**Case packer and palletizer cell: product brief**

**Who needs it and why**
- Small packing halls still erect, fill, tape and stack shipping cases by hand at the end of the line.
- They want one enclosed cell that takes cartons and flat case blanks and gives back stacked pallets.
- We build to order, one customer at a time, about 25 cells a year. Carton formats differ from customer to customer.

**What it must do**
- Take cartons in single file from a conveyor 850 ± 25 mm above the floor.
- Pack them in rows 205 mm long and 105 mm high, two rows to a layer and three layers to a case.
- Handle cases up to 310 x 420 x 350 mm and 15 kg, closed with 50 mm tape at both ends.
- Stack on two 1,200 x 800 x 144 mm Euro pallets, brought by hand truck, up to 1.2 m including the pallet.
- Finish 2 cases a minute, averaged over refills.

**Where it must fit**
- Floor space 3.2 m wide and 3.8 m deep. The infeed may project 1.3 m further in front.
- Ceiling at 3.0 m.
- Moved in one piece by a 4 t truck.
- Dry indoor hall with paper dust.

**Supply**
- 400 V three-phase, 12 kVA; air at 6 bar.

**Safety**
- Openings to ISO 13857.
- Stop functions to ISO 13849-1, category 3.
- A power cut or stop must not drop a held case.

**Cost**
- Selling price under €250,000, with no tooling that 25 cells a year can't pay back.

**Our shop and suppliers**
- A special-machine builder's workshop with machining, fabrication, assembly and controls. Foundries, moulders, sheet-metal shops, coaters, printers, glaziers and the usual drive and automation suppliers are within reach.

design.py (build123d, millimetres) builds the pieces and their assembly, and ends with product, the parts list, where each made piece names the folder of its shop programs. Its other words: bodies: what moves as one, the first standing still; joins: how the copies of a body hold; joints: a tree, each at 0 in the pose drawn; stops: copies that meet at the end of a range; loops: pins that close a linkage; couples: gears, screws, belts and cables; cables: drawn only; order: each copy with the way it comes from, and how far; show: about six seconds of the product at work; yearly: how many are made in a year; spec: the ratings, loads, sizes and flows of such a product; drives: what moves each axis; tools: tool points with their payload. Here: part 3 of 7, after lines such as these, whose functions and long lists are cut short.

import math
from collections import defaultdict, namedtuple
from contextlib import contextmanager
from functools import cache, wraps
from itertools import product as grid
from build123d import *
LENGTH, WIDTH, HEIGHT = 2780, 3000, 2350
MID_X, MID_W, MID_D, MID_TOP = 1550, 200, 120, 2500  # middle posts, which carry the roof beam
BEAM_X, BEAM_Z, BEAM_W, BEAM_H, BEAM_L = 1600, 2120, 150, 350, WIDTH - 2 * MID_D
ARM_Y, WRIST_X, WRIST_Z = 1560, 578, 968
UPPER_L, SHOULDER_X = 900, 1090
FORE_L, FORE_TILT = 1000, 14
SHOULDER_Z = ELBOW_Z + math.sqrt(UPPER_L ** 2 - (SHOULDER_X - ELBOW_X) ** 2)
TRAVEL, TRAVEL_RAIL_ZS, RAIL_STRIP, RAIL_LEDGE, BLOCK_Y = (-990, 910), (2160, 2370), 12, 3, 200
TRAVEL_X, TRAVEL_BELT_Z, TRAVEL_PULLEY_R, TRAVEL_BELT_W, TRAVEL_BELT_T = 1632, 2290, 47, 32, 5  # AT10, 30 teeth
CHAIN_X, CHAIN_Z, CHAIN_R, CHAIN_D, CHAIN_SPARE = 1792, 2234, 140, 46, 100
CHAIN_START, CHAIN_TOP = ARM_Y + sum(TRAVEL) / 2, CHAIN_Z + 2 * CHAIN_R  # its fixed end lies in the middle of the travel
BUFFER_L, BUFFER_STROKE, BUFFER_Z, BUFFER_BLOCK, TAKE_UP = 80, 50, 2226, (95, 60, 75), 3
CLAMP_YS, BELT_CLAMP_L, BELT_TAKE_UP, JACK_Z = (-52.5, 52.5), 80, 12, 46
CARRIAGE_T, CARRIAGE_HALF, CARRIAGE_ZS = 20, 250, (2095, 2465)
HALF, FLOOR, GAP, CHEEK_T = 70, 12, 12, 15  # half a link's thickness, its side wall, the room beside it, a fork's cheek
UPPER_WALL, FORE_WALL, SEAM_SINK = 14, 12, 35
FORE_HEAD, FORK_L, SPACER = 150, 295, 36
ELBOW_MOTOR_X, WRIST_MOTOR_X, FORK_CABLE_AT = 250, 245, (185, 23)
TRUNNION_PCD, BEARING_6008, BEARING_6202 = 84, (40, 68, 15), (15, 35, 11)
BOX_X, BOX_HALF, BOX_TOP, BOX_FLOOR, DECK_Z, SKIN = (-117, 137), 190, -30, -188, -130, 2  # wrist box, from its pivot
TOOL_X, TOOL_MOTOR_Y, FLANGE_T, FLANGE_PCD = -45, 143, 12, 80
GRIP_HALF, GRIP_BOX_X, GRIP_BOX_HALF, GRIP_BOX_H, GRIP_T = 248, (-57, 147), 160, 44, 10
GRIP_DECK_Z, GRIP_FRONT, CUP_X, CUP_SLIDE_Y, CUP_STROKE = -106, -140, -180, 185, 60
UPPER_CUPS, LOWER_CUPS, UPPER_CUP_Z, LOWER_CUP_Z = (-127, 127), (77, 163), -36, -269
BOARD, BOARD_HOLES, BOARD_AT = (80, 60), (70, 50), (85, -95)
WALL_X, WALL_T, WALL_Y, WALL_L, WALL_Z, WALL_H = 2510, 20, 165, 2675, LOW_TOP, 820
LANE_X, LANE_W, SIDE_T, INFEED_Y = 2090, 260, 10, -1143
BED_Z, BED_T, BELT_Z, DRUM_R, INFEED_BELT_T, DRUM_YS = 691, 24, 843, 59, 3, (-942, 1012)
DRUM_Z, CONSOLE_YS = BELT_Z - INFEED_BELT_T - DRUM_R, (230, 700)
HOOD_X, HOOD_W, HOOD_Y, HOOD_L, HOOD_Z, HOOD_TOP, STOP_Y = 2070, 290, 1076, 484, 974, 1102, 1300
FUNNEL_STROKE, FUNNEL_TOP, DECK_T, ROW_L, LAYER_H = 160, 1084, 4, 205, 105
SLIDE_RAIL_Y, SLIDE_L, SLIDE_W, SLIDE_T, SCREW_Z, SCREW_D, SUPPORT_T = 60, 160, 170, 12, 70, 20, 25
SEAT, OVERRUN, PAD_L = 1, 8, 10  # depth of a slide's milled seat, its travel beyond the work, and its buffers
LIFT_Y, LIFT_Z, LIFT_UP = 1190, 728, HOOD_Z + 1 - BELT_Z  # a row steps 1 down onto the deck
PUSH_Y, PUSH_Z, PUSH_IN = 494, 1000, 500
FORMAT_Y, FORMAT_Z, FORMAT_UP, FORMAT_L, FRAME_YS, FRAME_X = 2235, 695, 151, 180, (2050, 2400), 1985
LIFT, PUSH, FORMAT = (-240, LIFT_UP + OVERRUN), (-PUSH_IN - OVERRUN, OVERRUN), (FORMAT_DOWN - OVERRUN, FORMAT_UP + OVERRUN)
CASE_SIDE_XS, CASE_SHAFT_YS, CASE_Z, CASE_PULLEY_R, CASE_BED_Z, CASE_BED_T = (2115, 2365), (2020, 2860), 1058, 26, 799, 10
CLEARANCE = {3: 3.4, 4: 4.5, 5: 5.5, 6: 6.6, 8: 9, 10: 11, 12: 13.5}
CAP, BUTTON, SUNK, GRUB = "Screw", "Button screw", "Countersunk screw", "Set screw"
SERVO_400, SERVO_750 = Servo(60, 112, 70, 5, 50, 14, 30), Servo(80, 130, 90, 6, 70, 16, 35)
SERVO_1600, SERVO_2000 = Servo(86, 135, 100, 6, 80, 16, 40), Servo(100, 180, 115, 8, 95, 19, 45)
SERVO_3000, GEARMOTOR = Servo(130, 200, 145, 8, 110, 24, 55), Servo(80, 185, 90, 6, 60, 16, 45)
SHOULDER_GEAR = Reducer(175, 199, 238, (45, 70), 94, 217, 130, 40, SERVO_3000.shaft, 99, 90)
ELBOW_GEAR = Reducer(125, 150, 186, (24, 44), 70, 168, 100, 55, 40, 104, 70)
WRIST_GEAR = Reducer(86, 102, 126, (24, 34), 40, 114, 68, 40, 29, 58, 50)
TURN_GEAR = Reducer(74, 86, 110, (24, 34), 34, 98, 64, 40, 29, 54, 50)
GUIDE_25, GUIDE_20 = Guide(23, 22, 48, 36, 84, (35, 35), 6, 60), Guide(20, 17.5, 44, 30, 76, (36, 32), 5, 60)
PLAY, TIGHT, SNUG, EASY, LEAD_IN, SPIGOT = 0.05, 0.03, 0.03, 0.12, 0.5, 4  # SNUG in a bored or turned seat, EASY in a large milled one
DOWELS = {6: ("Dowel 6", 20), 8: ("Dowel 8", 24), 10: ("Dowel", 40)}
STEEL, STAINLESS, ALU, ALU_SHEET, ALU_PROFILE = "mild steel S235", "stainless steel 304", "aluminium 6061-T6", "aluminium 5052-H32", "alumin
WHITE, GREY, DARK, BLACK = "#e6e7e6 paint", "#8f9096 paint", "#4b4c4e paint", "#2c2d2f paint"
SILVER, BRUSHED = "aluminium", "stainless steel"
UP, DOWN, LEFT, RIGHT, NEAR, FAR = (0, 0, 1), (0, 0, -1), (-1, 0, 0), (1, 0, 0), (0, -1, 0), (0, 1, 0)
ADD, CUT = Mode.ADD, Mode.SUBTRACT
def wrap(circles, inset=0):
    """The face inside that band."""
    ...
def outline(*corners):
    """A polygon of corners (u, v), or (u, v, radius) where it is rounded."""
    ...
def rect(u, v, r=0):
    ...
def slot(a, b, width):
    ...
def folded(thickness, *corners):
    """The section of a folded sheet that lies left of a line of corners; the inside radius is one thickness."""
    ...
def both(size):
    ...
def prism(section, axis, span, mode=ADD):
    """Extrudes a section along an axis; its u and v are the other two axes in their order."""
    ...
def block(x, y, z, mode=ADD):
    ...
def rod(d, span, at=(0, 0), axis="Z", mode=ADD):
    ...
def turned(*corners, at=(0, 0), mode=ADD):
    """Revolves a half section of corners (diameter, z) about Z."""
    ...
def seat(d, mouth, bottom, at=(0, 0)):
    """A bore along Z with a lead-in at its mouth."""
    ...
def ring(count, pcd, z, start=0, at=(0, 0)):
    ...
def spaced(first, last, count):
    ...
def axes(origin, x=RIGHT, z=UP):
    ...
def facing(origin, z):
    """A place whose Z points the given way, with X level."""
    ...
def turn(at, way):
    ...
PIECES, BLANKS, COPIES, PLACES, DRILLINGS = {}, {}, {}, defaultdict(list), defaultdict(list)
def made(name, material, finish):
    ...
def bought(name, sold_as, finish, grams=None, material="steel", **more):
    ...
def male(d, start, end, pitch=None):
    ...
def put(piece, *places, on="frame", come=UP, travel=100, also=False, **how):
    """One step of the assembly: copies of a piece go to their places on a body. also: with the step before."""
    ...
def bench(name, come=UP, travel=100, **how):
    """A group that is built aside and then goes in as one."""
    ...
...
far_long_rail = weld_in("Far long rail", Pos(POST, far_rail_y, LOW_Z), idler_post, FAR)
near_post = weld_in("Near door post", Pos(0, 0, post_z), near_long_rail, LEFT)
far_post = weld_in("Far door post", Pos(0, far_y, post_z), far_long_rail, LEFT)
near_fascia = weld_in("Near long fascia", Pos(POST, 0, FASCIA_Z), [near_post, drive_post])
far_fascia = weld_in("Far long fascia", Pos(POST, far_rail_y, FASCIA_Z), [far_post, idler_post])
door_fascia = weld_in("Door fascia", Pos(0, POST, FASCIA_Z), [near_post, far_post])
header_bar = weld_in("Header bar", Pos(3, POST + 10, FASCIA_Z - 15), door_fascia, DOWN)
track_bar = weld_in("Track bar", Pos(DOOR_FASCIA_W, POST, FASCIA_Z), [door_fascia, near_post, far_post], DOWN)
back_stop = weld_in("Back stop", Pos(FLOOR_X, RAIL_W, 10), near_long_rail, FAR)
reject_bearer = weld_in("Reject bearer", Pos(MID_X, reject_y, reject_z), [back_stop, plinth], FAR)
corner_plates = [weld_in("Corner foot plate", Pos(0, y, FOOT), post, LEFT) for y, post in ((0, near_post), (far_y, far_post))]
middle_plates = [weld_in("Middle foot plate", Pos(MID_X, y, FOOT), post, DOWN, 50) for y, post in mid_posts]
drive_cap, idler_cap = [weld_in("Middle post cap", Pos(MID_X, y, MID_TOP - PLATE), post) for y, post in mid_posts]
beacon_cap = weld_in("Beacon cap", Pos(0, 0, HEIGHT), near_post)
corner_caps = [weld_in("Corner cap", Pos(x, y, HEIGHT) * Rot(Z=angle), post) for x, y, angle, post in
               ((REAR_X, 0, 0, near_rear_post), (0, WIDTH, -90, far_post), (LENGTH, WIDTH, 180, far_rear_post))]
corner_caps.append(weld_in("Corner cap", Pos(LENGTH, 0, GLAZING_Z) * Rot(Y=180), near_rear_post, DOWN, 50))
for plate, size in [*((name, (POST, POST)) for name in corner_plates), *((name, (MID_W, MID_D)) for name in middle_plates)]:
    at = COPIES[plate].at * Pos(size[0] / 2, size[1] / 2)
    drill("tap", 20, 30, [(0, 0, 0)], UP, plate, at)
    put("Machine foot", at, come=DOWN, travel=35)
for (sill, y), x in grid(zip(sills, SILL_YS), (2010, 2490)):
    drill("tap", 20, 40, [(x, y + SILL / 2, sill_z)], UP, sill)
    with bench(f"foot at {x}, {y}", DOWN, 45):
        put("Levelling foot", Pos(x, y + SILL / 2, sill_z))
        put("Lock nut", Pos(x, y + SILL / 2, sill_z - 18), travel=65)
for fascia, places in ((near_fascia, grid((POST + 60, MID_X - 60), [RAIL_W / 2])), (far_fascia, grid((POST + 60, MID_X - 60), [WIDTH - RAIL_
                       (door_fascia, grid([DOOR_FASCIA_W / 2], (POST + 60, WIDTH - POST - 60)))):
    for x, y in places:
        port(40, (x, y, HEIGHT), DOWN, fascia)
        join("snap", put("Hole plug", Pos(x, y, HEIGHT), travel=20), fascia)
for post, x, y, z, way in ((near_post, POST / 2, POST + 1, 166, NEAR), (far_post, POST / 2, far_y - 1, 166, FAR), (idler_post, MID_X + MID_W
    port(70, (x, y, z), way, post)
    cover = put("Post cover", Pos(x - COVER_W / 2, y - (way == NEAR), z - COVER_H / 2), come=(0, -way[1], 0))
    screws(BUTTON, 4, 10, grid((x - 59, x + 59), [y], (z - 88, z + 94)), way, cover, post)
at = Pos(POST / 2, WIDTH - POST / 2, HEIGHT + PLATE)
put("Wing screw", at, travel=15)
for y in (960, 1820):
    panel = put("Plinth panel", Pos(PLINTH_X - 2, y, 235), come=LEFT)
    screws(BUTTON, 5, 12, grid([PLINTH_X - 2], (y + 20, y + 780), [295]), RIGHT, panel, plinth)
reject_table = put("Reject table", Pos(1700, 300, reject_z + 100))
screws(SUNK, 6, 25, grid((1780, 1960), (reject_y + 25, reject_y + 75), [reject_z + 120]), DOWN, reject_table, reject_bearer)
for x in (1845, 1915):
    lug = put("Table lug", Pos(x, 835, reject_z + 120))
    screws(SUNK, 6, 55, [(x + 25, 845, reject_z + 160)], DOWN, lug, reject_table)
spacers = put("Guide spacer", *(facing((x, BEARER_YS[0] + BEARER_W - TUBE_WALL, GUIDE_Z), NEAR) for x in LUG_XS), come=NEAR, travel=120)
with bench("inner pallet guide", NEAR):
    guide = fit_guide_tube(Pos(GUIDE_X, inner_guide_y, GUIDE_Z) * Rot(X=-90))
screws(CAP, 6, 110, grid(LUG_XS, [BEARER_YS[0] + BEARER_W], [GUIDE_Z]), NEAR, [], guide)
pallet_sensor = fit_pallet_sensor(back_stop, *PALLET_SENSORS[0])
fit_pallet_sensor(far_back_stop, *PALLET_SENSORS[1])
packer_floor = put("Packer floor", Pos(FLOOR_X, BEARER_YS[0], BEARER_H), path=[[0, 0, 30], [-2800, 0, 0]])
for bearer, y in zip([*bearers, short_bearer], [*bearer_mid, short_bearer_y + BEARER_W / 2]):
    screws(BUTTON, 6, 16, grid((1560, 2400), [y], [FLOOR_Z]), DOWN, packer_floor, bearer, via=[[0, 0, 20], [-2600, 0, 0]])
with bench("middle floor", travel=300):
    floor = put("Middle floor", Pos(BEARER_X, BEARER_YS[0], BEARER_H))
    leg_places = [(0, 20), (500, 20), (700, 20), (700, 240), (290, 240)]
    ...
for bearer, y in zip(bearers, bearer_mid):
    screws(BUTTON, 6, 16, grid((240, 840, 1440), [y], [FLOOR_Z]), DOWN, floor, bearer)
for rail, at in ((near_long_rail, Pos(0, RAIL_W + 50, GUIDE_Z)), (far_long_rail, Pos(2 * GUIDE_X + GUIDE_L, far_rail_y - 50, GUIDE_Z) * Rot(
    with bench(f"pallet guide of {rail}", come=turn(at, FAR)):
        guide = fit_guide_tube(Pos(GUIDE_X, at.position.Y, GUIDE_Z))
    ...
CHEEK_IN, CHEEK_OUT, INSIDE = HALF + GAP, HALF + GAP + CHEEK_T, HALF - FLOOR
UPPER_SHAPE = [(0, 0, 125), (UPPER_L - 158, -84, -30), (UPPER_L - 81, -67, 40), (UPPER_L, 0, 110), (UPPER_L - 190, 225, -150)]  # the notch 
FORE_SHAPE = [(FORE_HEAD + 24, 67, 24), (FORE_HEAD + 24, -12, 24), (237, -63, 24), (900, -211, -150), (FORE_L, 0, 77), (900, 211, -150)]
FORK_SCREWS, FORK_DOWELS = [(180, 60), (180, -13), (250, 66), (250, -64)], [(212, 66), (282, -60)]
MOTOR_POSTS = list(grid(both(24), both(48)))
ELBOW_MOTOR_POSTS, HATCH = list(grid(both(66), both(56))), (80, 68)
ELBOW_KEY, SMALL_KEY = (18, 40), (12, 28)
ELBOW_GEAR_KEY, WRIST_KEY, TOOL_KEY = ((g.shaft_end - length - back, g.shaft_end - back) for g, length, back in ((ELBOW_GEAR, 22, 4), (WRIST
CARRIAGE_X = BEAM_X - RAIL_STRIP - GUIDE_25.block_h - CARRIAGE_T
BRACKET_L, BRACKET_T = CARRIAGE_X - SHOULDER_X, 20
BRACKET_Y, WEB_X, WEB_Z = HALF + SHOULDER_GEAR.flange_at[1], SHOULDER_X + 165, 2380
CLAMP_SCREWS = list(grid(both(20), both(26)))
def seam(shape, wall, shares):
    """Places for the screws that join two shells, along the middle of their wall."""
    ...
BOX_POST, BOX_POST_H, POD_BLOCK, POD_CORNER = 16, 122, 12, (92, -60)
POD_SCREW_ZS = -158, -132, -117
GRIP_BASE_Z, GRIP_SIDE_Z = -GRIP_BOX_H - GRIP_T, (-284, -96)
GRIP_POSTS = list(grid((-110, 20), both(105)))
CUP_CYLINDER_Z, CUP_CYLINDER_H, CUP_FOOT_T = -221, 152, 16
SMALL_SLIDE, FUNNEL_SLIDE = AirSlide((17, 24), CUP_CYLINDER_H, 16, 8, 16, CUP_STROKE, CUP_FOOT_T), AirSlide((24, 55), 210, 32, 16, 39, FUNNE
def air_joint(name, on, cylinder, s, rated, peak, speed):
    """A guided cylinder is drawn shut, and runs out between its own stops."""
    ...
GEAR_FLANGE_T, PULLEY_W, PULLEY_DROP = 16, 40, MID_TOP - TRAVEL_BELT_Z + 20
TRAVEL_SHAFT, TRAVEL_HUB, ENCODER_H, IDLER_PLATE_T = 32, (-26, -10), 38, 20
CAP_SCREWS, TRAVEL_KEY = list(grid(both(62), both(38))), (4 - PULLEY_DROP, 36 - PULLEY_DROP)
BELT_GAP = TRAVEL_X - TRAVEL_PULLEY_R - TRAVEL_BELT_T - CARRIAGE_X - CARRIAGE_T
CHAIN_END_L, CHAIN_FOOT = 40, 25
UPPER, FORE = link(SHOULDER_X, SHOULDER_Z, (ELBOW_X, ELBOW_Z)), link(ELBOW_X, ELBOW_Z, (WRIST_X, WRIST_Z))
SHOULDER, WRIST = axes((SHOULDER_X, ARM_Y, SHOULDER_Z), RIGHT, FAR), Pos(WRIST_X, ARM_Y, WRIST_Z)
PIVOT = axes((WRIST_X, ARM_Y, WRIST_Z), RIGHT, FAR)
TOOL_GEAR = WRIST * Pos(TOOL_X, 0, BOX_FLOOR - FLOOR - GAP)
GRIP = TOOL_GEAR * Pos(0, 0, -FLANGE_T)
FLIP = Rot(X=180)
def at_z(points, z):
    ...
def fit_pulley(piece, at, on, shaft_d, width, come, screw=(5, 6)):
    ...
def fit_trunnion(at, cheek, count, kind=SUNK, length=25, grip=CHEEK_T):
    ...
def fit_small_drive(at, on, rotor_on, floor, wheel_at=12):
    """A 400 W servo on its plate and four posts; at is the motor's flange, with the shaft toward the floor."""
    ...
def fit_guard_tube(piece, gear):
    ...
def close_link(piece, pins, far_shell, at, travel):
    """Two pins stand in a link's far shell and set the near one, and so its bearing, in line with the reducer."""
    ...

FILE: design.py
def zero_hole(point, way, copies, at, length):
    """A pin in this hole sets the joint as drawn, to master its encoder."""
    drill("ream", 6, length, [point], way, copies, at)


travel_blocks = []
for strip, z in zip(rail_strips, TRAVEL_RAIL_ZS):
    stations = [ARM_Y - travel_rail_y + y for y in both(BLOCK_Y)]
    travel_blocks += fit_guide("Travel rail", "Travel block", GUIDE_25, 2500, axes((BEAM_X - RAIL_STRIP, travel_rail_y, z), FAR, LEFT), stations, ("frame", "carriage"), strip, 25, [[-100, 0, 0], [0, 0, 500]])

with bench("arm", path=[[-60, 0, 0], [0, 0, 2200]]):
    carriage_at = Pos(CARRIAGE_X, ARM_Y, CARRIAGE_ZS[0])
    carriage = put("Carriage plate", carriage_at, on="carriage")
    web_xs = WEB_X + 25, WEB_X + 135, WEB_X + 245

    def fit_bracket(name, y, way):
        """Screwed to plate and web, set true and then dowelled."""
        screws(CAP, 10, 30, grid([CARRIAGE_X + CARRIAGE_T - 11], [ARM_Y + y + BRACKET_T / 2], (2160, 2210, 2360, 2435)), LEFT, carriage, name)
        screws(CAP, 8, 30, grid(web_xs, [ARM_Y + y + BRACKET_T / 2 - way[1]], [WEB_Z]), way, name, web)
        dowels(10, grid([CARRIAGE_X + CARRIAGE_T], [ARM_Y + y + BRACKET_T / 2], (2185, 2410)), LEFT, [carriage, name])

    def bracket_at(y):
        return SHOULDER * Pos(0, 0, y)

    web = put("Carriage web", Pos(WEB_X, ARM_Y - CHEEK_IN, WEB_Z - BRACKET_T / 2), on="carriage", come=LEFT)
    screws(CAP, 10, 30, grid([CARRIAGE_X + CARRIAGE_T - 11], (ARM_Y - 50, ARM_Y + 30, ARM_Y + 110), [WEB_Z]), LEFT, carriage, web)
    drive_bracket = put("Drive bracket", bracket_at(BRACKET_Y), on="carriage", come=LEFT)
    fit_bracket(drive_bracket, BRACKET_Y, NEAR)
    # Two jack screws draw the sliding belt clamp toward the fixed one: 11 of its 24 stretch the belt to 2400 N a run.
    belt_clamps = []
    for y, angle in zip(CLAMP_YS, (180, 0)):
        at = Pos(CARRIAGE_X + CARRIAGE_T, ARM_Y + y, TRAVEL_BELT_Z) * Rot(X=angle)
        belt_clamps.append(put("Belt clamp", at, on="carriage", come=RIGHT))
        clamp_plate = put("Clamp plate", at * Pos(BELT_GAP + TRAVEL_BELT_T, -BELT_CLAMP_L / 2, -35), on="carriage", come=RIGHT)
        screws(CAP, 6, 60, [(-CARRIAGE_T, u, v) for u, v in CLAMP_SCREWS], RIGHT, [carriage, belt_clamps[-1]], clamp_plate, at)
    for one, other in (belt_clamps, belt_clamps[::-1]):
        screws(CAP, 8, 90, [(BELT_GAP / 2, 0, JACK_Z)], NEAR, one, other, COPIES[one].at, [[60 * v for v in turn(COPIES[one].at, FAR)]])

    # A2: servo, adapter and cycloidal reducer in line on the drive bracket. The hub is tightened last, through the adapter.
    at = SHOULDER * Pos(0, 0, HALF)
    shoulder_gear = fit_reducer("Shoulder reducer", at, ("carriage", "upper arm", "shoulder rotor"), NEAR)
    screws(CAP, 10, 40, ring(12, SHOULDER_GEAR.case_pcd, SHOULDER_GEAR.flange_at[0]), UP, shoulder_gear[0], drive_bracket, at)
    hub_z, adapter_at = SHOULDER_GEAR.shaft_end + 6, bracket_at(BRACKET_Y + BRACKET_T)
    adapter = put("Motor adapter", adapter_at, on="carriage", come=FAR)
    drill("cross", 12, 77, [(18, SHOULDER_GEAR.flange / 2 - 2, hub_z)], NEAR, adapter, at)  # in line with the hub's screw
    screws(CAP, 8, 45, ring(4, SHOULDER_GEAR.case_pcd, 30, 15), DOWN, adapter, drive_bracket, adapter_at)
    shoulder_motor = fit_servo("Shoulder servo", SERVO_3000, adapter_at * Pos(0, 0, 30) * FLIP, "carriage", "shoulder rotor", adapter, 30)
    clamp_screw(shoulder_gear[2], hub_z, 5, 18, SHOULDER_GEAR.flange / 2)
    join("clamp", shoulder_gear[2], shoulder_motor[1])

    # Upper arm, with the elbow's servo, belt and hollow reducer inside.
    with bench("upper arm", NEAR, 300):
        upper_far = put("Upper arm far shell", UPPER, on="upper arm")
        at = UPPER * Pos(UPPER_L, 0, CHEEK_IN) * FLIP
        elbow_gear = fit_reducer("Elbow reducer", at, ("upper arm", "forearm", "elbow input"), NEAR, 120)
        screws(CAP, 8, 30, ring(8, ELBOW_GEAR.case_pcd, ELBOW_GEAR.flange_at[1]), DOWN, elbow_gear[0], upper_far, at)
        fit_guard_tube("Elbow guard tube", elbow_gear)
        fit_key("Elbow key", elbow_gear[2], ELBOW_GEAR.shaft, ELBOW_GEAR_KEY, 6)
        elbow_wheel = put("Elbow gear pulley", UPPER * Pos(UPPER_L, 0, -20), on="elbow input", come=NEAR)
        set_screw(6, 10, elbow_wheel, ELBOW_GEAR.shaft, 13)
        at = UPPER * Pos(ELBOW_MOTOR_X, 0, INSIDE - SPACER)
        posts = put("Motor post", *(at * Pos(x, y) for x, y in ELBOW_MOTOR_POSTS), on="upper arm", come=NEAR)
        with bench("elbow drive", NEAR, 260):
            plate = put("Elbow motor plate", at * FLIP, on="upper arm")
            elbow_motor = fit_servo("Elbow servo", SERVO_2000, at * FLIP, "upper arm", "elbow rotor", plate, 20)
            fit_key("Elbow key", elbow_motor[1], SERVO_2000.shaft, ELBOW_KEY, 6)
            elbow_pinion = fit_pulley("Elbow motor pulley", UPPER * Pos(ELBOW_MOTOR_X, 0, -20), "elbow rotor", SERVO_2000.shaft, 26, NEAR, (6, 10))
        screws(CAP, 6, 60, at_z(ELBOW_MOTOR_POSTS, -10), UP, [plate, *posts], upper_far, at)
        elbow_belt = put("Elbow belt", UPPER * Pos(ELBOW_MOTOR_X, 0, -17), on="upper arm", in_place="wound")
    screws(CAP, 12, 30, ring(10, SHOULDER_GEAR.output_pcd, INSIDE), UP, upper_far, shoulder_gear[1], UPPER)
    dowels(10, ring(2, SHOULDER_GEAR.output_pcd, INSIDE, 18), UP, [upper_far, shoulder_gear[1]], UPPER)
    upper_near = close_link("Upper arm near shell", seam(UPPER_SHAPE, UPPER_WALL, ((0, 0.2), (4, 0.2))), upper_far, UPPER, 100)
    upper_seam = [*seam(UPPER_SHAPE, UPPER_WALL, [*grid([0], (0.08, 0.45, 0.8)), *grid([4], (0.08, 0.5, 0.92))]), (UPPER_WALL / 2 - 125, 0), (UPPER_L + 110 - UPPER_WALL / 2, 0)]
    screws(CAP, 6, 50, at_z(upper_seam, SEAM_SINK - HALF), UP, upper_near, upper_far, UPPER)
    at = UPPER * Pos(ELBOW_MOTOR_X, 0, -HALF - 3)
    screws(BUTTON, 4, 10, grid((-60, 0, 60), both(HATCH[1] + 8), [0]), UP, put("Belt hatch", at, on="upper arm", come=NEAR), upper_near, at)
    shoulder_ring = fit_bearing("Bearing 6008", UPPER * Pos(0, 0, -HALF), upper_near, "carriage", NEAR)
    elbow_ring = fit_bearing("Bearing 6008", UPPER * Pos(UPPER_L, 0, -HALF), upper_near, "forearm", NEAR)
    with bench("shoulder trunnion", NEAR, 60):
        trunnion_bracket = put("Trunnion bracket", bracket_at(-CHEEK_IN - BRACKET_T), on="carriage")
        join("press", fit_trunnion(SHOULDER * Pos(0, 0, -CHEEK_IN), trunnion_bracket, 4, CAP, 20, BRACKET_T - 10), shoulder_ring)
    fit_bracket(trunnion_bracket, -CHEEK_IN - BRACKET_T, FAR)
    zero_hole((0, -95, -CHEEK_IN - BRACKET_T), UP, [trunnion_bracket, upper_near], SHOULDER, BRACKET_T + GAP + FLOOR)
    at = bracket_at(-CHEEK_IN - BRACKET_T) * FLIP
    screws(CAP, 4, 16, grid([0], both(27), [10]), DOWN, put("Cable grip", at, on="carriage", come=NEAR, travel=30), trunnion_bracket, at)
    CARRIAGE_BOX = axes((CARRIAGE_X - 230, ARM_Y - CHEEK_IN - BRACKET_T, SHOULDER_Z - 80), RIGHT, NEAR)
    carriage_box = put("Carriage box", CARRIAGE_BOX, on="carriage", come=NEAR)
    screws(BUTTON, 6, 16, grid((-10, 160), [50], [3]), DOWN, carriage_box, trunnion_bracket, CARRIAGE_BOX)

    # Forearm, with the wrist's servo, belt and strain wave reducer inside.
    with bench("forearm", path=[[0, SPIGOT + 1, 0], [200 * v for v in turn(FORE, RIGHT)]]):
        fore_far = put("Forearm far shell", FORE, on="forearm")
        at = FORE * Pos(FORE_L, 0, CHEEK_IN) * FLIP
        wrist_gear = fit_reducer("Wrist reducer", at, ("forearm", "wrist", "wrist input"), NEAR, 120)
        screws(CAP, 5, 20, ring(8, WRIST_GEAR.case_pcd, WRIST_GEAR.flange_at[1]), DOWN, wrist_gear[0], fore_far, at)
        motor_z = INSIDE - SPACER - 6
        fit_guard_tube("Wrist guard tube", wrist_gear)
        fit_key("Small key", wrist_gear[2], WRIST_GEAR.shaft, WRIST_KEY, 5)
        wrist_wheel = put("Small gear pulley", FORE * Pos(FORE_L, 0, motor_z + 8), on="wrist input", come=NEAR)
        set_screw(5, 6, wrist_wheel, WRIST_GEAR.shaft, 8.5, travel=20)
        wrist_motor, wrist_pinion = fit_small_drive(FORE * Pos(WRIST_MOTOR_X, 0, motor_z), "forearm", "wrist rotor", fore_far, 8)
        wrist_belt = put("Wrist belt", FORE * Pos(WRIST_MOTOR_X, 0, motor_z + 10.5), on="forearm", in_place="wound")
        fore_near = close_link("Forearm near shell", seam(FORE_SHAPE, FORE_WALL, ((2, 0.93), (5, 0.93))), fore_far, FORE, 130)
        fore_seam = [*seam(FORE_SHAPE, FORE_WALL, grid((2, 5), (0.15, 0.5, 0.85))), (FORE_L + 77 - FORE_WALL / 2, 0)]
        screws(CAP, 5, 45, at_z(fore_seam, HALF - SEAM_SINK), DOWN, fore_far, fore_near, FORE)
        wrist_ring = fit_bearing("Bearing 6008", FORE * Pos(FORE_L, 0, -HALF), fore_near, "wrist", NEAR)
        far_spacer = put("Far fork spacer", FORE * Pos(0, 0, HALF), on="forearm", come=FAR)
        far_cheek = put("Far fork cheek", FORE * Pos(0, 0, CHEEK_IN), on="forearm", come=FAR)
        screws(CAP, 8, 30, at_z(FORK_SCREWS, CHEEK_OUT - 8.5), DOWN, [far_cheek, far_spacer], fore_far, FORE)
        dowels(10, at_z(FORK_DOWELS, CHEEK_OUT), DOWN, [far_cheek, far_spacer, fore_far], FORE)  # two dowels carry the elbow's torque
    screws(CAP, 8, 20, ring(10, ELBOW_GEAR.output_pcd, CHEEK_OUT - 8.5), DOWN, far_cheek, elbow_gear[1], FORE)
    dowels(8, ring(2, ELBOW_GEAR.output_pcd, CHEEK_OUT, 90), DOWN, [far_cheek, elbow_gear[1]], FORE)
    zero_hole((72, -55, CHEEK_OUT), DOWN, [far_cheek, upper_far], FORE, CHEEK_T + GAP + 8)
    near_spacer = put("Near fork spacer", FORE * Pos(0, 0, -CHEEK_IN), on="forearm", come=NEAR)
    with bench("elbow trunnion", NEAR, 60):
        near_cheek = put("Near fork cheek", FORE * Pos(0, 0, -CHEEK_OUT), on="forearm")
        join("press", fit_trunnion(FORE * Pos(0, 0, -CHEEK_IN), near_cheek, 4), elbow_ring)
    screws(CAP, 8, 30, at_z(FORK_SCREWS, 8.5 - CHEEK_OUT), UP, [near_cheek, near_spacer], fore_near, FORE)
    dowels(10, at_z(FORK_DOWELS, -CHEEK_OUT), UP, [near_cheek, near_spacer, fore_near], FORE)
    drill("drill", 8, CHEEK_OUT - INSIDE, at_z(MOTOR_POSTS, -CHEEK_OUT), UP, [near_cheek, near_spacer, fore_near], FORE * Pos(WRIST_MOTOR_X))  # under the cover, for the key that tensions the wrist's belt
    fork_cover = put("Fork cover", FORE * Pos(0, 0, -CHEEK_OUT - 2), on="forearm", come=NEAR)
    screws(BUTTON, 4, 10, at_z([(FORK_L - 10, 0), (-72, 0), (100, 68), (100, -68)], -CHEEK_OUT - 2), UP, fork_cover, near_cheek, FORE)
    cable_cover = put("Elbow cable cover", FORE * Pos(0, 0, CHEEK_OUT), on="forearm", come=FAR)
    screws(BUTTON, 4, 10, at_z([(100, -24), (100, 49)], CHEEK_OUT + 4), DOWN, cable_cover, far_cheek, FORE)

    # Wrist, with the tool's servo in the far pod and its reducer in the floor.
    cheek_screws = {1: (-100, 43, 59), -1: (-100, -20, 59)}

    def fit_cheek(name, side):
        screws(CAP, 6, 20, grid(cheek_screws[side], [side * (CHEEK_IN + CHEEK_T / 2)], [BOX_FLOOR - 5.5]), UP, wrist_floor, name, WRIST)

    with bench("wrist", path=[[0, SPIGOT + 1, 0], [0, 0, -200]]):
        wrist_floor = put("Wrist floor", WRIST * Pos(0, 0, BOX_FLOOR), on="wrist")
        tool_gear = fit_reducer("Tool reducer", TOOL_GEAR, ("wrist", "gripper", "tool input"), UP)
        screws(CAP, 5, 20, ring(8, TURN_GEAR.case_pcd, TURN_GEAR.flange_at[1], 22.5), DOWN, tool_gear[0], wrist_floor, TOOL_GEAR)
        fit_guard_tube("Wrist guard tube", tool_gear)
        fit_key("Small key", tool_gear[2], TURN_GEAR.shaft, TOOL_KEY, 5)
        tool_wheel = fit_pulley("Small gear pulley", TOOL_GEAR * Pos(0, 0, 37), "tool input", TURN_GEAR.shaft, 17, UP)
        tool_motor_at = WRIST * Pos(TOOL_X, TOOL_MOTOR_Y, BOX_FLOOR + SPACER + 6) * Rot(Z=90) * FLIP
        tool_motor, tool_pinion = fit_small_drive(tool_motor_at, "wrist", "tool rotor", wrist_floor)
        tool_belt = put("Tool belt", TOOL_GEAR * Pos(0, 0, 39.5) * Rot(Z=90), on="wrist", in_place="wound")
        far_wrist_cheek = put("Far wrist cheek", WRIST * Pos(0, CHEEK_IN), on="wrist")
        fit_cheek(far_wrist_cheek, 1)
        drill("drill", 6, CHEEK_T, grid((-92, -68), [CHEEK_IN], (-105, -80, -55)), FAR, far_wrist_cheek, WRIST)  # for cable ties
        deck = put("Wrist deck", WRIST, on="wrist")
        screws(BUTTON, 4, 10, grid([BOX_X[1]], both(55), [BOX_FLOOR - 6]), LEFT, deck, wrist_floor, WRIST)
    screws(CAP, 5, 20, ring(8, WRIST_GEAR.output_pcd, CHEEK_OUT - 5.5), DOWN, far_wrist_cheek, wrist_gear[1], PIVOT)
    dowels(6, ring(2, WRIST_GEAR.output_pcd, CHEEK_OUT - 5, 22.5), DOWN, [far_wrist_cheek, wrist_gear[1]], PIVOT)
    zero_hole(ring(1, 2 * 62, CHEEK_OUT, 22.5, (FORE_L, 0))[0], DOWN, [far_wrist_cheek, fore_far], FORE, CHEEK_T + GAP + 8)
    with bench("wrist trunnion", NEAR, 40):
        near_wrist_cheek = put("Near wrist cheek", WRIST * Pos(0, -CHEEK_OUT), on="wrist")
        join("press", fit_trunnion(PIVOT * Pos(0, 0, -CHEEK_IN), near_wrist_cheek, 2), wrist_ring)
    fit_cheek(near_wrist_cheek, -1)
    dowels(6, grid((-75, 25), [-CHEEK_IN - CHEEK_T / 2], [BOX_FLOOR - FLOOR]), UP, [wrist_floor, near_wrist_cheek], WRIST)

    def fit_pod_block(sheet, at, thickness):
        """at lies on the sheet's outer face, with X pointing in."""
        at *= Pos(0, 0, BOX_TOP - SKIN - POD_BLOCK / 2)
        name = put("Pod block", at * Pos(thickness, -BOX_POST / 2, -POD_BLOCK / 2), on="wrist", come=turn(at, RIGHT))
        screws(BUTTON, 4, 10, [(0, 0, 0)], RIGHT, sheet, name, at)

    with bench("wrist front", LEFT):
        wrist_front = put("Wrist front", WRIST * Pos(BOX_X[0]), on="wrist")
        for y in (*both(108), *both(162)):
            fit_pod_block(wrist_front, WRIST * Pos(BOX_X[0], y), 3)
    screws(BUTTON, 4, 10, grid([BOX_X[0]], (-150, -50, 50, 150), [BOX_FLOOR - 6]), RIGHT, wrist_front, wrist_floor, WRIST)
    pod_hoods = {}
    for side, name, way in ((-1, "Near", NEAR), (1, "Far", FAR)):
        post_x, post_y = BOX_X[1] - SKIN - BOX_POST / 2, side * (BOX_HALF - SKIN - BOX_POST / 2)
        post = put("Pod post", WRIST * Pos(post_x - BOX_POST / 2, post_y - BOX_POST / 2, BOX_FLOOR), on="wrist", come=way)
        screws(CAP, 6, 20, [(post_x, post_y, BOX_FLOOR - 5.5)], UP, wrist_floor, post, WRIST)
        pod_hoods[side] = put(f"{name} pod hood", WRIST, on="wrist", come=way)
        screws(BUTTON, 4, 10, [(BOX_X[1], post_y, -85)], LEFT, pod_hoods[side], post, WRIST)
        screws(BUTTON, 4, 10, [(BOX_X[1], side * 125, BOX_FLOOR - 6)], LEFT, pod_hoods[side], wrist_floor, WRIST)
        if side < 0:  # on the far side the tool's motor stands here
            front_post = put("Pod post", WRIST * Pos(-74 - BOX_POST / 2, post_y - BOX_POST / 2, BOX_FLOOR), on="wrist", come=way)
            screws(CAP, 6, 20, [(-74, post_y, BOX_FLOOR - 5.5)], UP, wrist_floor, front_post, WRIST)
        with bench(f"{name.lower()} pod side", way):
            pod = put(f"{name} pod side", WRIST, on="wrist")
            for x in (-70, 65):
                fit_pod_block(pod, WRIST * Pos(x, side * BOX_HALF) * Rot(Z=-90 * side), SKIN)
        screws(BUTTON, 4, 10, grid([post_x], [side * BOX_HALF], POD_SCREW_ZS), (0, -side, 0), pod, post, WRIST)
        if side < 0:
            screws(BUTTON, 4, 10, grid([-74], [-BOX_HALF], POD_SCREW_ZS[:2]), FAR, pod, front_post, WRIST)
        screws(BUTTON, 4, 10, grid((-45, 60), [side * BOX_HALF], [BOX_FLOOR - 6]), (0, -side, 0), pod, wrist_floor, WRIST)

    # Gripper: six cups take a case by its side, with the lower four run down onto their stops. The ejector keeps -0.6 bar on porous
    # board: 111 N a cup, and 400 N of friction at 0.6, against 185 N from 15 kg at the 2.5 m/s2 that the controller allows with a load.
    # The case's moment takes 100 N of the upper pair's 222.
    tool_flange = put("Tool flange", GRIP, on="gripper", come=DOWN)
    screws(SUNK, 5, 20, ring(6, TURN_GEAR.output_pcd, 0, 15), UP, tool_flange, tool_gear[1], GRIP)
    dowels(6, ring(2, TURN_GEAR.output_pcd, 0, 45), UP, [tool_flange, tool_gear[1]], GRIP)
    dowels(8, ring(1, FLANGE_PCD, FLANGE_T - DOWELS[8][1]), UP, tool_flange, GRIP)
    put("Centring ring", GRIP * Pos(0, 0, -3), on="gripper", come=DOWN)
    valve_box = put("Valve box", GRIP, on="gripper", come=DOWN)
    drill("ream", 8, 8, ring(1, FLANGE_PCD, 0), DOWN, valve_box, GRIP)
    screws(CAP, 8, 20, ring(6, FLANGE_PCD, -8, 30), UP, valve_box, tool_flange, GRIP)
    board_at = GRIP * Pos(*BOARD_AT, -11) * FLIP
    board_holes = list(grid(both(BOARD_HOLES[0] / 2), both(BOARD_HOLES[1] / 2)))
    put("Board spacer", *(board_at * Pos(x, y, -5) for x, y in board_holes), on="gripper", come=DOWN)
    put("Gripper board", board_at, on="gripper", come=DOWN)
    screws(CAP, 3, 12, at_z(board_holes, 1.6), DOWN, [], valve_box, board_at)
    valves_at = GRIP * Pos(BOARD_AT[0], -BOARD_AT[1], -6)
    valves = put("Valve block", valves_at, on="gripper", come=DOWN)
    screws(CAP, 3, 12, grid(both(36), [0], [-8]), UP, valves, valve_box, valves_at)
    tucker = put("Flap tucker", GRIP * Pos(GRIP_BOX_X[1], 0, -4), on="gripper", come=RIGHT)
    screws(BUTTON, 4, 10, grid([GRIP_BOX_X[1] + 2], both(90), [-13]), LEFT, tucker, valve_box, GRIP)
    with bench("gripper base", DOWN):
        grip_base = put("Gripper base", GRIP * Pos(0, 0, GRIP_BASE_Z), on="gripper")
        upper_bar = put("Upper cup bar", GRIP * Pos(CUP_X, -170, UPPER_CUP_Z - 22.5), on="gripper", come=LEFT)
        screws(CAP, 5, 20, grid([CUP_X], (-60, 0, 60), [GRIP_BASE_Z + 5]), RIGHT, upper_bar, grip_base, GRIP)

        def fit_cups(holder, ys, z):
            places = [GRIP * facing((CUP_X, y, z), LEFT) for y in ys]
            for at in places:
                drill("tap", 10, 12, [(0, 0, 0)], DOWN, holder, at)
            return put("Suction cup", *places, on=COPIES[holder].body, come=LEFT, travel=25)

        fit_cups(upper_bar, UPPER_CUPS, UPPER_CUP_Z)
    screws(CAP, 5, 20, [(x, y, GRIP_BASE_Z) for x, y in [*grid([GRIP_BOX_X[0] + 5], both(125)), *grid([GRIP_BOX_X[1] - 5], both(120))]], UP, grip_base, valve_box, GRIP)
    grip_posts = put("Gripper post", *(GRIP * Pos(x, y, GRIP_DECK_Z) for x, y in GRIP_POSTS), on="gripper", come=DOWN)
    grip_deck = put("Gripper deck", GRIP * Pos(0, 0, GRIP_DECK_Z), on="gripper", come=DOWN)
    screws(SUNK, 6, 70, at_z(GRIP_POSTS, GRIP_DECK_Z - GRIP_T), UP, [grip_deck, *grip_posts], grip_base, GRIP)
    grip_front = put("Gripper front", GRIP * Pos(GRIP_FRONT), on="gripper", come=LEFT)
    screws(CAP, 5, 20, grid([GRIP_FRONT - GRIP_T], (-135, -45, 45, 135), [GRIP_DECK_Z - 5]), RIGHT, grip_front, grip_deck, GRIP)
    for side, name in ((-1, "near cups"), (1, "far cups")):
        at = GRIP * Pos(GRIP_FRONT - GRIP_T - 17, side * CUP_SLIDE_Y, CUP_CYLINDER_Z)
        cylinder = put("Cup cylinder", at, on="gripper", come=LEFT), put("Cup cylinder ram", at, on=name, also=True)
        screws(CAP, 4, 16, [(17 + GRIP_T, y, z) for y, z in ((-8, 25), (8, 25), (-8, 85), (8, 85))], LEFT, grip_front, cylinder[0], at)
        foot_z = CUP_CYLINDER_Z - CUP_FOOT_T - 10
        foot = put("Cup foot", GRIP * Pos(CUP_X + 18, side * 145, foot_z) * Pos(-20, -65), on=name, come=DOWN)
        screws(CAP, 5, 20, grid([9], both(14), [-CUP_FOOT_T - 10]), UP, foot, cylinder[1], at)
        cup_bar = put("Lower cup bar", GRIP * Pos(CUP_X, side * 120 - 100, foot_z - 45), on=name, come=DOWN)
        screws(CAP, 5, 20, grid([CUP_X + 6], (side * 100, side * 140), [foot_z + 10]), DOWN, foot, cup_bar, GRIP)
        fit_cups(cup_bar, [side * y for y in LOWER_CUPS], LOWER_CUP_Z)
        air_joint(name, "gripper", cylinder, SMALL_SLIDE, 90, 120, 200)
        cheek = put("Gripper side", GRIP * Pos(0, side * (GRIP_HALF + 1) - 1), on="gripper", come=(0, side, 0))
        screws(BUTTON, 4, 10, grid((-115, -45, 30), [side * (GRIP_HALF + 2)], [GRIP_DECK_Z - 5]), (0, -side, 0), cheek, grip_deck, GRIP)
        drill("drill", 6, 2, grid((-100, -6), [side * (GRIP_HALF + 2)], [GRIP_SIDE_Z[0] + 14]), (0, -side, 0), cheek, GRIP)
    case_sensors = []
    for y, z in ((138, -178), (-138, -210)):
        at = GRIP * Pos(GRIP_FRONT - GRIP_T, y, z)
        case_sensors.append(put("Case sensor", at, on="gripper", come=LEFT))
        screws(CAP, 3, 12, grid([-6], [-5], (12, 40)), RIGHT, case_sensors[-1], grip_front, at)

for name in travel_blocks:
    screws(CAP, 6, 30, block_holes(GUIDE_25, GUIDE_25.block_h + CARRIAGE_T), DOWN, carriage, name, COPIES[name].at)
at = Pos(CARRIAGE_X, ARM_Y, CARRIAGE_ZS[1])
chain_arm = put("Chain arm", at, on="carriage", come=LEFT)
screws(BUTTON, 6, 16, grid([-4], both(22), [-30]), RIGHT, chain_arm, carriage, at)
at = Pos(BEAM_X + BEAM_W, CHAIN_START + CHAIN_END_L + 10 - 1150, CHAIN_Z - CHAIN_FOOT - 2)
chain_tray = put("Chain tray", at, come=RIGHT)
screws(BUTTON, 6, 16, grid([2], (50, 550, 1050), [58]), LEFT, chain_tray, roof_beam, at, [[0, 0, 60], [300, 0, 0]])
for holder, y, z, thickness in ((chain_tray, CHAIN_START, CHAIN_Z, 2), (chain_arm, ARM_Y, CHAIN_TOP, 4)):
    at = Pos(CHAIN_X, y, z)
    chain_end = put("Chain end", at, on=COPIES[holder].body, path=[[0, 0, 100], [150, 0, 0]])
    screws(BUTTON, 5, 12, grid(both(30), [CHAIN_END_L / 2], [-CHAIN_FOOT - thickness]), UP, holder, chain_end, at)
for end, side, y, holder in zip(TRAVEL, both(1), buffer_ys, buffer_blocks):
    at = facing((CARRIAGE_X + CARRIAGE_T / 2, y, BUFFER_Z), (0, -side, 0))
    port(37, (0, 0, 0), DOWN, holder, BUFFER_BLOCK[1], at)
    buffer = put("Buffer", at, path=[[0, -80 * side, 0], [-150, 0, 0]])
    screws(CAP, 6, 25, grid(both(21), both(21), [12]), DOWN, buffer, holder, at, [[0, -60 * side, 0], [-150, 0, 0]])
    stop("travel", end, carriage, buffer)

# A1: the roof servo turns a pulley inside the near middle post; the belt returns inside the beam. It pulls each pulley with 4800 N.
ROOF, IDLER = Pos(TRAVEL_X, MID_D / 2, MID_TOP), Pos(TRAVEL_X, WIDTH - MID_D / 2, MID_TOP)
with bench("travel gear", UP, 260):
    travel_gear = fit_reducer("Travel gearbox", ROOF, ("frame", "travel pulley", "travel rotor"), UP)
    fit_key("Travel key", travel_gear[1], TRAVEL_SHAFT, TRAVEL_KEY, 10)
    travel_pulley = fit_pulley("Travel pulley", ROOF * Pos(0, 0, -PULLEY_DROP), "travel pulley", TRAVEL_SHAFT, PULLEY_W, DOWN, (6, 20))
screws(CAP, 8, 30, at_z(CAP_SCREWS, GEAR_FLANGE_T), DOWN, travel_gear[0], drive_cap, ROOF)
at = ROOF * Pos(0, 0, GEAR_FLANGE_T)
travel_motor = put("Travel servo", at * FLIP, travel=60), put("Travel servo rotor", at * FLIP, on="travel rotor", also=True)
put("Travel encoder", at * Pos(0, 0, SERVO_1600.length), also=True)
put("Travel plug", at * Pos(24, -14, SERVO_1600.length + ENCODER_H), also=True)
screws(CAP, 6, 20, ring(4, SERVO_1600.pcd, 10, 45), DOWN, travel_motor[0], travel_gear[0], at)
port(12, (14.5, MID_D / 2, sum(TRAVEL_HUB) / 2), NEAR, drive_post, at=ROOF)  # over the roof beam, in line with the hub's screw
clamp_screw(travel_gear[2], sum(TRAVEL_HUB) / 2, way_in=MID_D / 2)
join("clamp", travel_gear[2], travel_motor[1])

with bench("travel idler", UP, 260):
    idler_plate = put("Idler plate", IDLER)
    column = put("Idler column", IDLER * Pos(0, 0, PULLEY_W + 2 - PULLEY_DROP), come=DOWN)
    screws(CAP, 10, 40, ring(6, 66, IDLER_PLATE_T, 30), DOWN, idler_plate, column, IDLER)
    idler_hub = put("Travel idler hub", IDLER * Pos(0, 0, -PULLEY_DROP), come=DOWN)
    idler = put("Travel idler", IDLER * Pos(0, 0, -PULLEY_DROP), on="travel idler", also=True)
    screws(CAP, 12, 70, [(0, 0, -PULLEY_DROP)], UP, idler_hub, column, IDLER)
screws(CAP, 8, 30, at_z(CAP_SCREWS, IDLER_PLATE_T), DOWN, idler_plate, idler_cap, IDLER)
for x in both(TRAVEL_PULLEY_R + TRAVEL_BELT_T / 2):
    port(40, (TRAVEL_X + x, MID_D, TRAVEL_BELT_Z), NEAR, drive_post)
    port(40, (TRAVEL_X + x, WIDTH - MID_D, TRAVEL_BELT_Z), FAR, idler_post)
travel_belt = put("Travel belt", Pos(TRAVEL_X, MID_D / 2, TRAVEL_BELT_Z - TRAVEL_BELT_W / 2) * Rot(Z=90), in_place="threaded")

# Joints of the arm. A positive angle lifts the outer end of a link that points to the doors.
# Each range is all that the joint can do; the controller's zones keep the links off the glass, the frame and the packer,
# and the carriage 50 short of its buffers.
joint("travel", "slide", "frame", (CARRIAGE_X, ARM_Y, TRAVEL_BELT_Z), FAR, TRAVEL, "carriage")
joint("shoulder", "hinge", "carriage", UPPER.position, FAR, (-70, 55), "upper arm")
joint("elbow", "hinge", "upper arm", FORE.position, FAR, (-71, 68), "forearm")
joint("wrist", "hinge", "forearm", WRIST.position, FAR, (-81, 100))
joint("tool", "hinge", "wrist", GRIP.position, UP, both(180), "gripper")
for name, on, copy, axis in [
        ("travel pulley", "frame", travel_pulley, UP), ("travel rotor", "frame", travel_motor[1], UP), ("travel idler", "frame", idler, UP),
        ("shoulder rotor", "carriage", shoulder_motor[1], FAR), ("elbow input", "upper arm", elbow_wheel, FAR), ("elbow rotor", "upper arm", elbow_pinion, FAR),
        ("wrist input", "forearm", wrist_wheel, FAR), ("wrist rotor", "forearm", wrist_pinion, FAR),
        ("tool input", "wrist", tool_wheel, UP), ("tool rotor", "wrist", tool_pinion, UP)]:
    joint(name, "hinge", on, COPIES[copy].at.position, axis)
couple("travel pulley", "travel", (travel_pulley, belt_clamps[0]), belt=travel_belt, ratio=-math.degrees(1 / TRAVEL_PULLEY_R))
couple("travel idler", "travel pulley", (idler, travel_pulley), belt=travel_belt)
couple("travel rotor", "travel pulley", travel_gear[:0:-1], ratio=10, unit=True)
couple("shoulder rotor", "shoulder", shoulder_gear[:0:-1], ratio=201, unit=True)
couple("elbow input", "elbow", elbow_gear[:0:-1], ratio=-117, unit=True)
couple("elbow rotor", "elbow input", (elbow_pinion, elbow_wheel), belt=elbow_belt)
couple("wrist input", "wrist", wrist_gear[:0:-1], ratio=-160, unit=True)
couple("wrist rotor", "wrist input", (wrist_pinion, wrist_wheel), belt=wrist_belt)
couple("tool input", "tool", tool_gear[:0:-1], ratio=-80, unit=True)
couple("tool rotor", "tool input", (tool_pinion, tool_wheel), belt=tool_belt)
drive("travel", travel_motor, 970, 2400, 1500, True)  # 5.1 N m x 10 x 0.9 on a radius of 47
drive("shoulder", shoulder_motor, 1540, 3800, 100, True)  # 9.6 N m x 201 x 0.8
drive("elbow", elbow_motor, 780, 1560, 120, True)  # the reducer's rating; 6.4 N m x 1.5 x 117 x 0.75 would give 840
drive("wrist", wrist_motor, 140, 280, 140, True)  # 1.27 N m x 160 x 0.7
drive("tool", tool_motor, 70, 170, 250, True)  # 1.27 N m x 80 x 0.7


# ================================================================ packer
# Everything is cantilevered from the drive wall. Its three screw slides lie behind the wall and reach through slots.
# The arm takes a flat blank off the twin belts, pulls it open against the opener's cups, runs one end through the sealer under
# the roof and sets it on the lane bed. The funnel slides into its open flaps. The infeed runs a row of cartons, 205 long and 105 high,
# over the dead plate onto the lift, and a clamp holds the queue. The lift raises the row, the press squares it and the pusher slides it
# through the funnel; two rows make a layer, and the format slide lowers the case by a layer twice, for three layers. The arm then seals the other end
BACK_X, WALL_TOP, ARM_T, ARM_ROOT = WALL_X + WALL_T, WALL_Z + WALL_H, 20, 45
SEAT_X = BACK_X - SEAT
SLIDE_X = SEAT_X + GUIDE_20.block_h
COUPLING_GAP, COUPLING_SCREW, MOTOR_BLOCK_T, FOOT_H = 60, (6, 16), 15, 20
SLIDE_Z = GUIDE_20.block_h + SLIDE_T
SIDE_Z, SIDE_TOP = BED_Z + BED_T, BELT_Z - INFEED_BELT_T - BED_T
BED_TOP, LANE_MID, HOOD_T = SIDE_TOP + BED_T, LANE_X + LANE_W / 2, 20
GUIDE_POST_YS, GUIDE_POST_H = (-1080, -450, 90, 920), 22
CASE_SIDE_T, CASE_SIDE_Z, CASE_SIDE_TOP, CASE_POST = 15, CASE_Z - 33, CASE_Z + 25, 72
CASE_BED_TOP, COVER_T, COVER_TOP = CASE_BED_Z + CASE_BED_T, 4, WALL_TOP + 4
CASE_CENTRES, TAKE_UP_SCREWS, GUIDE_ARM_YS, KNOB_X = CASE_SHAFT_YS[1] - CASE_SHAFT_YS[0], list(grid((60, 88), both(14))), (2200, 2610), 2480
TABLE_T, DEAD_YS, TUNNEL_Y, TUNNEL_L = 4, (DRUM_YS[1] + 22, STOP_Y - ROW_L - 2), -890, 860


def seat_of(span, plate=SLIDE_L):
    """The ends of a slide's seat along it, and its sides across it; the first side is the edge that a rail is set against."""
    beyond, side = plate / 2 + PAD_L + SUPPORT_T + 5, SLIDE_RAIL_Y + GUIDE_20.width / 2
    return (span[0] - beyond, span[1] + beyond + COUPLING_GAP + MOTOR_BLOCK_T), (-side, side + 2)


@made("Drive wall", STEEL, "#f0eeee paint")
def make_drive_wall():
    """The seats of its three slides are milled, and its holes drilled, after welding."""
    def way(y, z, span, upright):
        ends = [(y - WALL_Y + (0 if upright else s), z - WALL_Z + (s if upright else 0)) for s in (span[0] - ARM_ROOT, span[1] + ARM_ROOT)]
        prism(slot(*ends, ARM_T + 6), "X", (0, WALL_T), CUT)

    def mill_seat(y, z, across, up):
        prism(Pos(y - WALL_Y, z - WALL_Z) * rect(across, up, 11), "X", (WALL_T - SEAT, WALL_T), CUT)

    with BuildPart() as p:
        block((0, WALL_T), (0, WALL_L), (0, WALL_H))
        way(LIFT_Y, LIFT_Z, LIFT, True)
        way(PUSH_Y, PUSH_Z, (-PUSH[1], -PUSH[0]), False)
        for y in FRAME_YS:
            way(y + ARM_T / 2, FORMAT_Z, FORMAT, True)
        rod(GEARMOTOR.pilot + 0.5, (0, WALL_T), (DRUM_YS[1] - WALL_Y, DRUM_Z - WALL_Z), "X", CUT)
        along, across = seat_of(LIFT)
        mill_seat(LIFT_Y, LIFT_Z, across, (along[0] - 15, along[1]))
        along, across = seat_of(PUSH)
        mill_seat(PUSH_Y, PUSH_Z, (-along[1], 30 - along[0]), across)
        mill_seat(FORMAT_Y, FORMAT_Z, *reversed(seat_of(FORMAT, FORMAT_L)))
    return p.part


@made("Wall end cover", STAINLESS, GREY)
def make_wall_end_cover():
    return bar(200, 2, WALL_H - 6)


@made("Wall end strip", STAINLESS, GREY)
def make_wall_end_strip():
    """Shuts the gap to the rear post."""
    with BuildPart() as p:
        prism(folded(2, (0, -58), (0, 0), (-60, 0)), "Z", (0, 780))
    return p.part


@made("Wall top cover", STAINLESS, GREY)
def make_wall_top_cover():
    return bar(200, WALL_L, COVER_T)


def pedestal(thickness, tower, foot, base, top):
    """An upright block with two feet, round the screw's axis, which is Z."""
    low, high = base - SCREW_Z, top - SCREW_Z
    with BuildPart() as p:
        prism(outline((-foot, low), (foot, low), (foot, low + FOOT_H), (tower, low + FOOT_H, 5.5), (tower, high, 6),
                      (-tower, high, 6), (-tower, low + FOOT_H, 5.5), (-foot, low + FOOT_H)), "Z", (0, thickness))
    return p.part


@made("Bearing block", ALU, SILVER)
def make_bearing_block():
    with BuildPart() as p:
        add(pedestal(SUPPORT_T, 26, 48, 0, 98))
        rod(BEARING_6202[1] - 5, (0, SUPPORT_T), mode=CUT)
        seat(BEARING_6202[1] - TIGHT, 0, BEARING_6202[2])
    return p.part


@made("Nut block", ALU, SILVER)
def make_nut_block():
    with BuildPart() as p:
        add(pedestal(SUPPORT_T, 25, 45, SLIDE_Z, 96))
        seat(36 + 2 * PLAY, SUPPORT_T, 0)
    return p.part


@made("Motor block", ALU, SILVER)
def make_motor_block():
    with BuildPart() as p:
        add(pedestal(MOTOR_BLOCK_T, 43, 64, 0, 113))
        seat(SERVO_750.pilot + 2 * PLAY, MOTOR_BLOCK_T, 0)
    return p.part


def slide_plate(half, length=SLIDE_L):
    with BuildPart() as p:
        prism(rect(both(length / 2), both(half), 5), "Z", (0, SLIDE_T))
    return p.part


@made("Slide plate", ALU, SILVER)
def make_slide_plate():
    return slide_plate(SLIDE_W / 2)


@made("Format plate", ALU, SILVER)
def make_format_plate():
    return slide_plate((FRAME_YS[1] - FRAME_YS[0]) / 2 + ARM_T, FORMAT_L)


def between_blocks(span, plate=SLIDE_L):
    return span[1] - span[0] + plate + 2 * PAD_L


def feed_screw(span, plate=SLIDE_L):
    """Thread from z = 0 between the two bearings; the far journal runs on into the coupling."""
    length, journal = between_blocks(span, plate), BEARING_6202[0]
    with BuildPart() as p:
        rod(SCREW_D, (0, length))
        rod(journal, (-15, length + SUPPORT_T + 30))
    return p.part


def feed_nut():
    with BuildPart() as p:
        turned((SCREW_D + 2 * PLAY, -15), (36, -15), (36, SUPPORT_T), (54, SUPPORT_T), (54, SUPPORT_T + 10), (SCREW_D + 2 * PLAY, SUPPORT_T + 10))
    return p.part


FAST_SCREW_NAME, FORMAT_SCREW_NAME = "ball screw 20 x 20 with flanged nut, cut to length", "ball screw 20 x 10 with flanged nut, cut to length"
SLIDE_GUIDE_NAME = "profile rail size 20 with sealed ball block"


@bought("Lift screw", FAST_SCREW_NAME, "steel", 1400)
def make_lift_screw():
    return feed_screw(LIFT)


@bought("Lift nut", FAST_SCREW_NAME, "steel", 350)
def make_lift_nut():
    return feed_nut()


@bought("Pusher screw", FAST_SCREW_NAME, "steel", 1740)
def make_pusher_screw():
    return feed_screw(PUSH)


@bought("Format screw", FORMAT_SCREW_NAME, "steel", 1080)
def make_format_screw():
    return feed_screw(FORMAT, FORMAT_L)


@bought("Format nut", FORMAT_SCREW_NAME, "steel", 350)
def make_format_nut():
    return feed_nut()


@bought("Lift rail", SLIDE_GUIDE_NAME, "steel", 1240)
def make_lift_rail():
    return guide_rail(GUIDE_20, between_blocks(LIFT))


@bought("Pusher rail", SLIDE_GUIDE_NAME, "steel", 1540)
def make_pusher_rail():
    return guide_rail(GUIDE_20, between_blocks(PUSH))


@bought("Format rail", SLIDE_GUIDE_NAME, "steel", 940)
def make_format_rail():
    return guide_rail(GUIDE_20, between_blocks(FORMAT, FORMAT_L))


@bought("Slide block", SLIDE_GUIDE_NAME, "steel", 300)
def make_slide_block():
    return guide_block(GUIDE_20)


@bought("Slide buffer", "polyurethane buffer 16 x 10 with M5 stud", "black rubber", 6, "rubber", threads=male(5, -8, 0))
def make_slide_buffer():
    with BuildPart() as p:
        turned((0, -8), (5, -8), (5, 0), (16, 0), (14, PAD_L), (0, PAD_L))
    return p.part


def coupling(bore):
    with BuildPart() as p:
        turned((bore, 0), (46, 0), (46, 18), (40, 18), (40, 38), (46, 38), (46, 56), (SERVO_750.shaft, 56), (SERVO_750.shaft, 29), (bore, 29))
        slit((0, 18), *COUPLING_SCREW)
        slit((38, 56), *COUPLING_SCREW)
    return p.part


@bought("Coupling", "bellows coupling 60 N m with clamping hubs, bores 15 and 16", SILVER, 150, "aluminium")
def make_coupling():
    return coupling(BEARING_6202[0])


@bought("Drum coupling", "bellows coupling 60 N m with clamping hubs, bores 20 and 16", SILVER, 140, "aluminium")
def make_drum_coupling():
    return coupling(20)


@made("Lift arm", ALU, SILVER)
def make_lift_arm():
    top, tip, heel = BELT_Z - TABLE_T - LIFT_Z, LANE_X + 20 - SLIDE_X, LANE_X + LANE_W - 25 - SLIDE_X
    with BuildPart() as p:
        prism(outline((0, -ARM_ROOT), (0, ARM_ROOT), (heel + 30, ARM_ROOT, 10), (heel, top), (tip, top), (tip, top - 25, 5), (heel - 30, -ARM_ROOT, 20)), "Y", both(ARM_T / 2))
    return p.part


@made("Lift table", STAINLESS, BRUSHED)
def make_lift_table():
    """Its apron shuts the lane while it is up."""
    with BuildPart() as p:
        prism(folded(TABLE_T, (STOP_Y - 3, 0), (STOP_Y - ROW_L + 2, 0), (STOP_Y - ROW_L + 2, -LIFT[1] - 10)), "X", (0, LANE_W - 20))
    return p.part


@made("Dead plate", STAINLESS, DARK)
def make_dead_plate():
    """Bridges the gap from the drum to the lift."""
    with BuildPart() as p:
        prism(folded(2, (LANE_W + 2, -35), (LANE_W + 2, 0), (-2, 0), (-2, -35)), "Y", DEAD_YS)
    return p.part


@made("Pusher arm", ALU, SILVER)
def make_pusher_arm():
    mid, reach = LANE_MID - SLIDE_X, HOOD_Y - 10 - PUSH_Y
    with BuildPart() as p:
        prism(outline((0, -ARM_ROOT), (0, ARM_ROOT), (mid + 30, ARM_ROOT, 20), (mid + 30, reach), (mid - 30, reach), (mid - 30, -ARM_ROOT, 20)), "Z", both(ARM_T / 2))
    return p.part


@made("Pusher plate", ALU, DARK)
def make_pusher_plate():
    return bar(HOOD_W - 26, 10, FUNNEL_TOP - HOOD_Z - 6)


# ---------------------------------------------------------------- infeed
def bed_profile(length):
    """A ribbed extrusion, ribs up, with a land for screws at each edge."""
    corners = [(0, 0), (LANE_W, 0), (LANE_W, BED_T)]
    for x in spaced(LANE_W - 26, 26 + 28, 6):
        corners += [(x, BED_T), (x, 8, 3), (x - 28, 8, 3), (x - 28, BED_T)]
    with BuildPart() as p:
        prism(outline(*corners, (0, BED_T)), "Y", (0, length))
    return p.part


TAIL_TAKE_UP = 7
BED_YS = DRUM_YS[0] + DRUM_R + TAIL_TAKE_UP + 5, DRUM_YS[1] - DRUM_R - 11


@made("Slider bed", ALU_PROFILE, "#d4d5d4 paint")
def make_slider_bed():
    return bed_profile(BED_YS[1] - BED_YS[0])


@made("Infeed nose", ALU_PROFILE, "#d4d5d4 paint")
def make_infeed_nose():
    return bed_profile(DRUM_YS[0] - DRUM_R - TAIL_TAKE_UP - 5 - INFEED_Y)


@made("Infeed bottom", ALU_PROFILE, "#d4d5d4 paint")
def make_infeed_bottom():
    return bed_profile(BED_YS[1] - INFEED_Y)


def infeed_side():
    end, low, high = DRUM_YS[1] - INFEED_Y, 0, SIDE_TOP - SIDE_Z
    centre, step = DRUM_Z - SIDE_Z, BED_YS[1] + 2 - INFEED_Y
    with BuildPart() as p:
        prism(outline((0, low), (end + DRUM_R, low, 55), (end + DRUM_R, centre + DRUM_R, 55), (step, centre + DRUM_R), (step, high), (0, high)), "X", (0, SIDE_T))
        rod(30, (0, SIDE_T), (end, centre), "X", CUT)
        tail = DRUM_YS[0] - INFEED_Y  # the tail roller slides here to tension and track the belt
        prism(slot((tail - TAIL_TAKE_UP, centre), (tail + TAIL_TAKE_UP, centre), CLEARANCE[10]), "X", (0, SIDE_T), CUT)
    return p.part


@made("Infeed near side", ALU, "#d4d5d4 paint")
def make_infeed_near_side():
    return infeed_side()


@made("Infeed far side", ALU, "#d4d5d4 paint")
def make_infeed_far_side():
    return infeed_side()


@made("Infeed end block", ALU, DARK)
def make_infeed_end_block():
    return bar(175, 15, 100)


@made("Console", STEEL, WHITE)
def make_console():
    reach = WALL_X - LANE_X
    with BuildPart() as p:
        prism(outline((0, 0), (0, -40, 5), (reach - 145, -40, 30), (reach - 40, -130, 10), (reach, -130), (reach, 0)), "Y", (0, ARM_T))
    return p.part


@made("Drum half", ALU, SILVER)
def make_drum_half():
    with BuildPart() as p:
        add(sleeve(2 * DRUM_R, 19.93, 75, 1))
    return p.part


@made("Drum shaft", "hardened shaft steel", "steel")
def make_drum_shaft():
    return sleeve(20, 0, 420, 1)


ROLLER_NAME, FLANGE_BEARING_NAME = "idler roller 118 x 220 on a tapped dead shaft", "two-bolt flange bearing UCFL204"


@bought("Tail roller", ROLLER_NAME, "steel", 2600)
def make_tail_roller():
    with BuildPart() as p:
        rod(2 * DRUM_R, (10, LANE_W - 30))
        rod(20 + 2 * PLAY, (0, LANE_W), mode=CUT)
        rod(40 + 2 * PLAY, (20 - PLAY, LANE_W - 40 + PLAY), mode=CUT)
    return p.part


@bought("Tail roller shaft", ROLLER_NAME, "steel", 700)
def make_tail_roller_shaft():
    with BuildPart() as p:
        rod(20, (0, LANE_W - 2 * SIDE_T))
        rod(40, (20, LANE_W - 40))
    return p.part


@bought("Flange bearing", FLANGE_BEARING_NAME, "#9a9c9c paint", 320)
def make_flange_bearing():
    with BuildPart() as p:
        prism(wrap([(-45, 0, 11), (0, 0, 30), (45, 0, 11), (0, 0, 30)]), "Z", (0, 11))
        rod(58, (0, 22))
        rod(30 + 2 * PLAY, (0, 22), mode=CUT)
        rod(42 + 2 * PLAY, (6 - PLAY, 18 + PLAY), mode=CUT)
    return p.part


@bought("Flange bearing insert", FLANGE_BEARING_NAME, "steel", 160)
def make_flange_bearing_insert():
    with BuildPart() as p:
        turned((20, 2), (30, 2), (30, 6), (42, 6), (42, 18), (30, 18), (30, 23), (33, 23), (33, 34), (20, 34))
    return p.part


@bought("Infeed belt", "polyurethane conveyor belt 220 x 3, spliced endless on the conveyor", "#c8c9c7 plastic", 3300, "rubber")
def make_infeed_belt():
    return belt((DRUM_R,) * 2, DRUM_YS[1] - DRUM_YS[0], LANE_W - 40, INFEED_BELT_T)


@made("Guide post", STAINLESS, BRUSHED)
def make_guide_post():
    return sleeve(16, CLEARANCE[6], GUIDE_POST_H)


@made("Far guide rail", ALU, WHITE)
def make_far_guide_rail():
    return bar(15, 2160, 25)
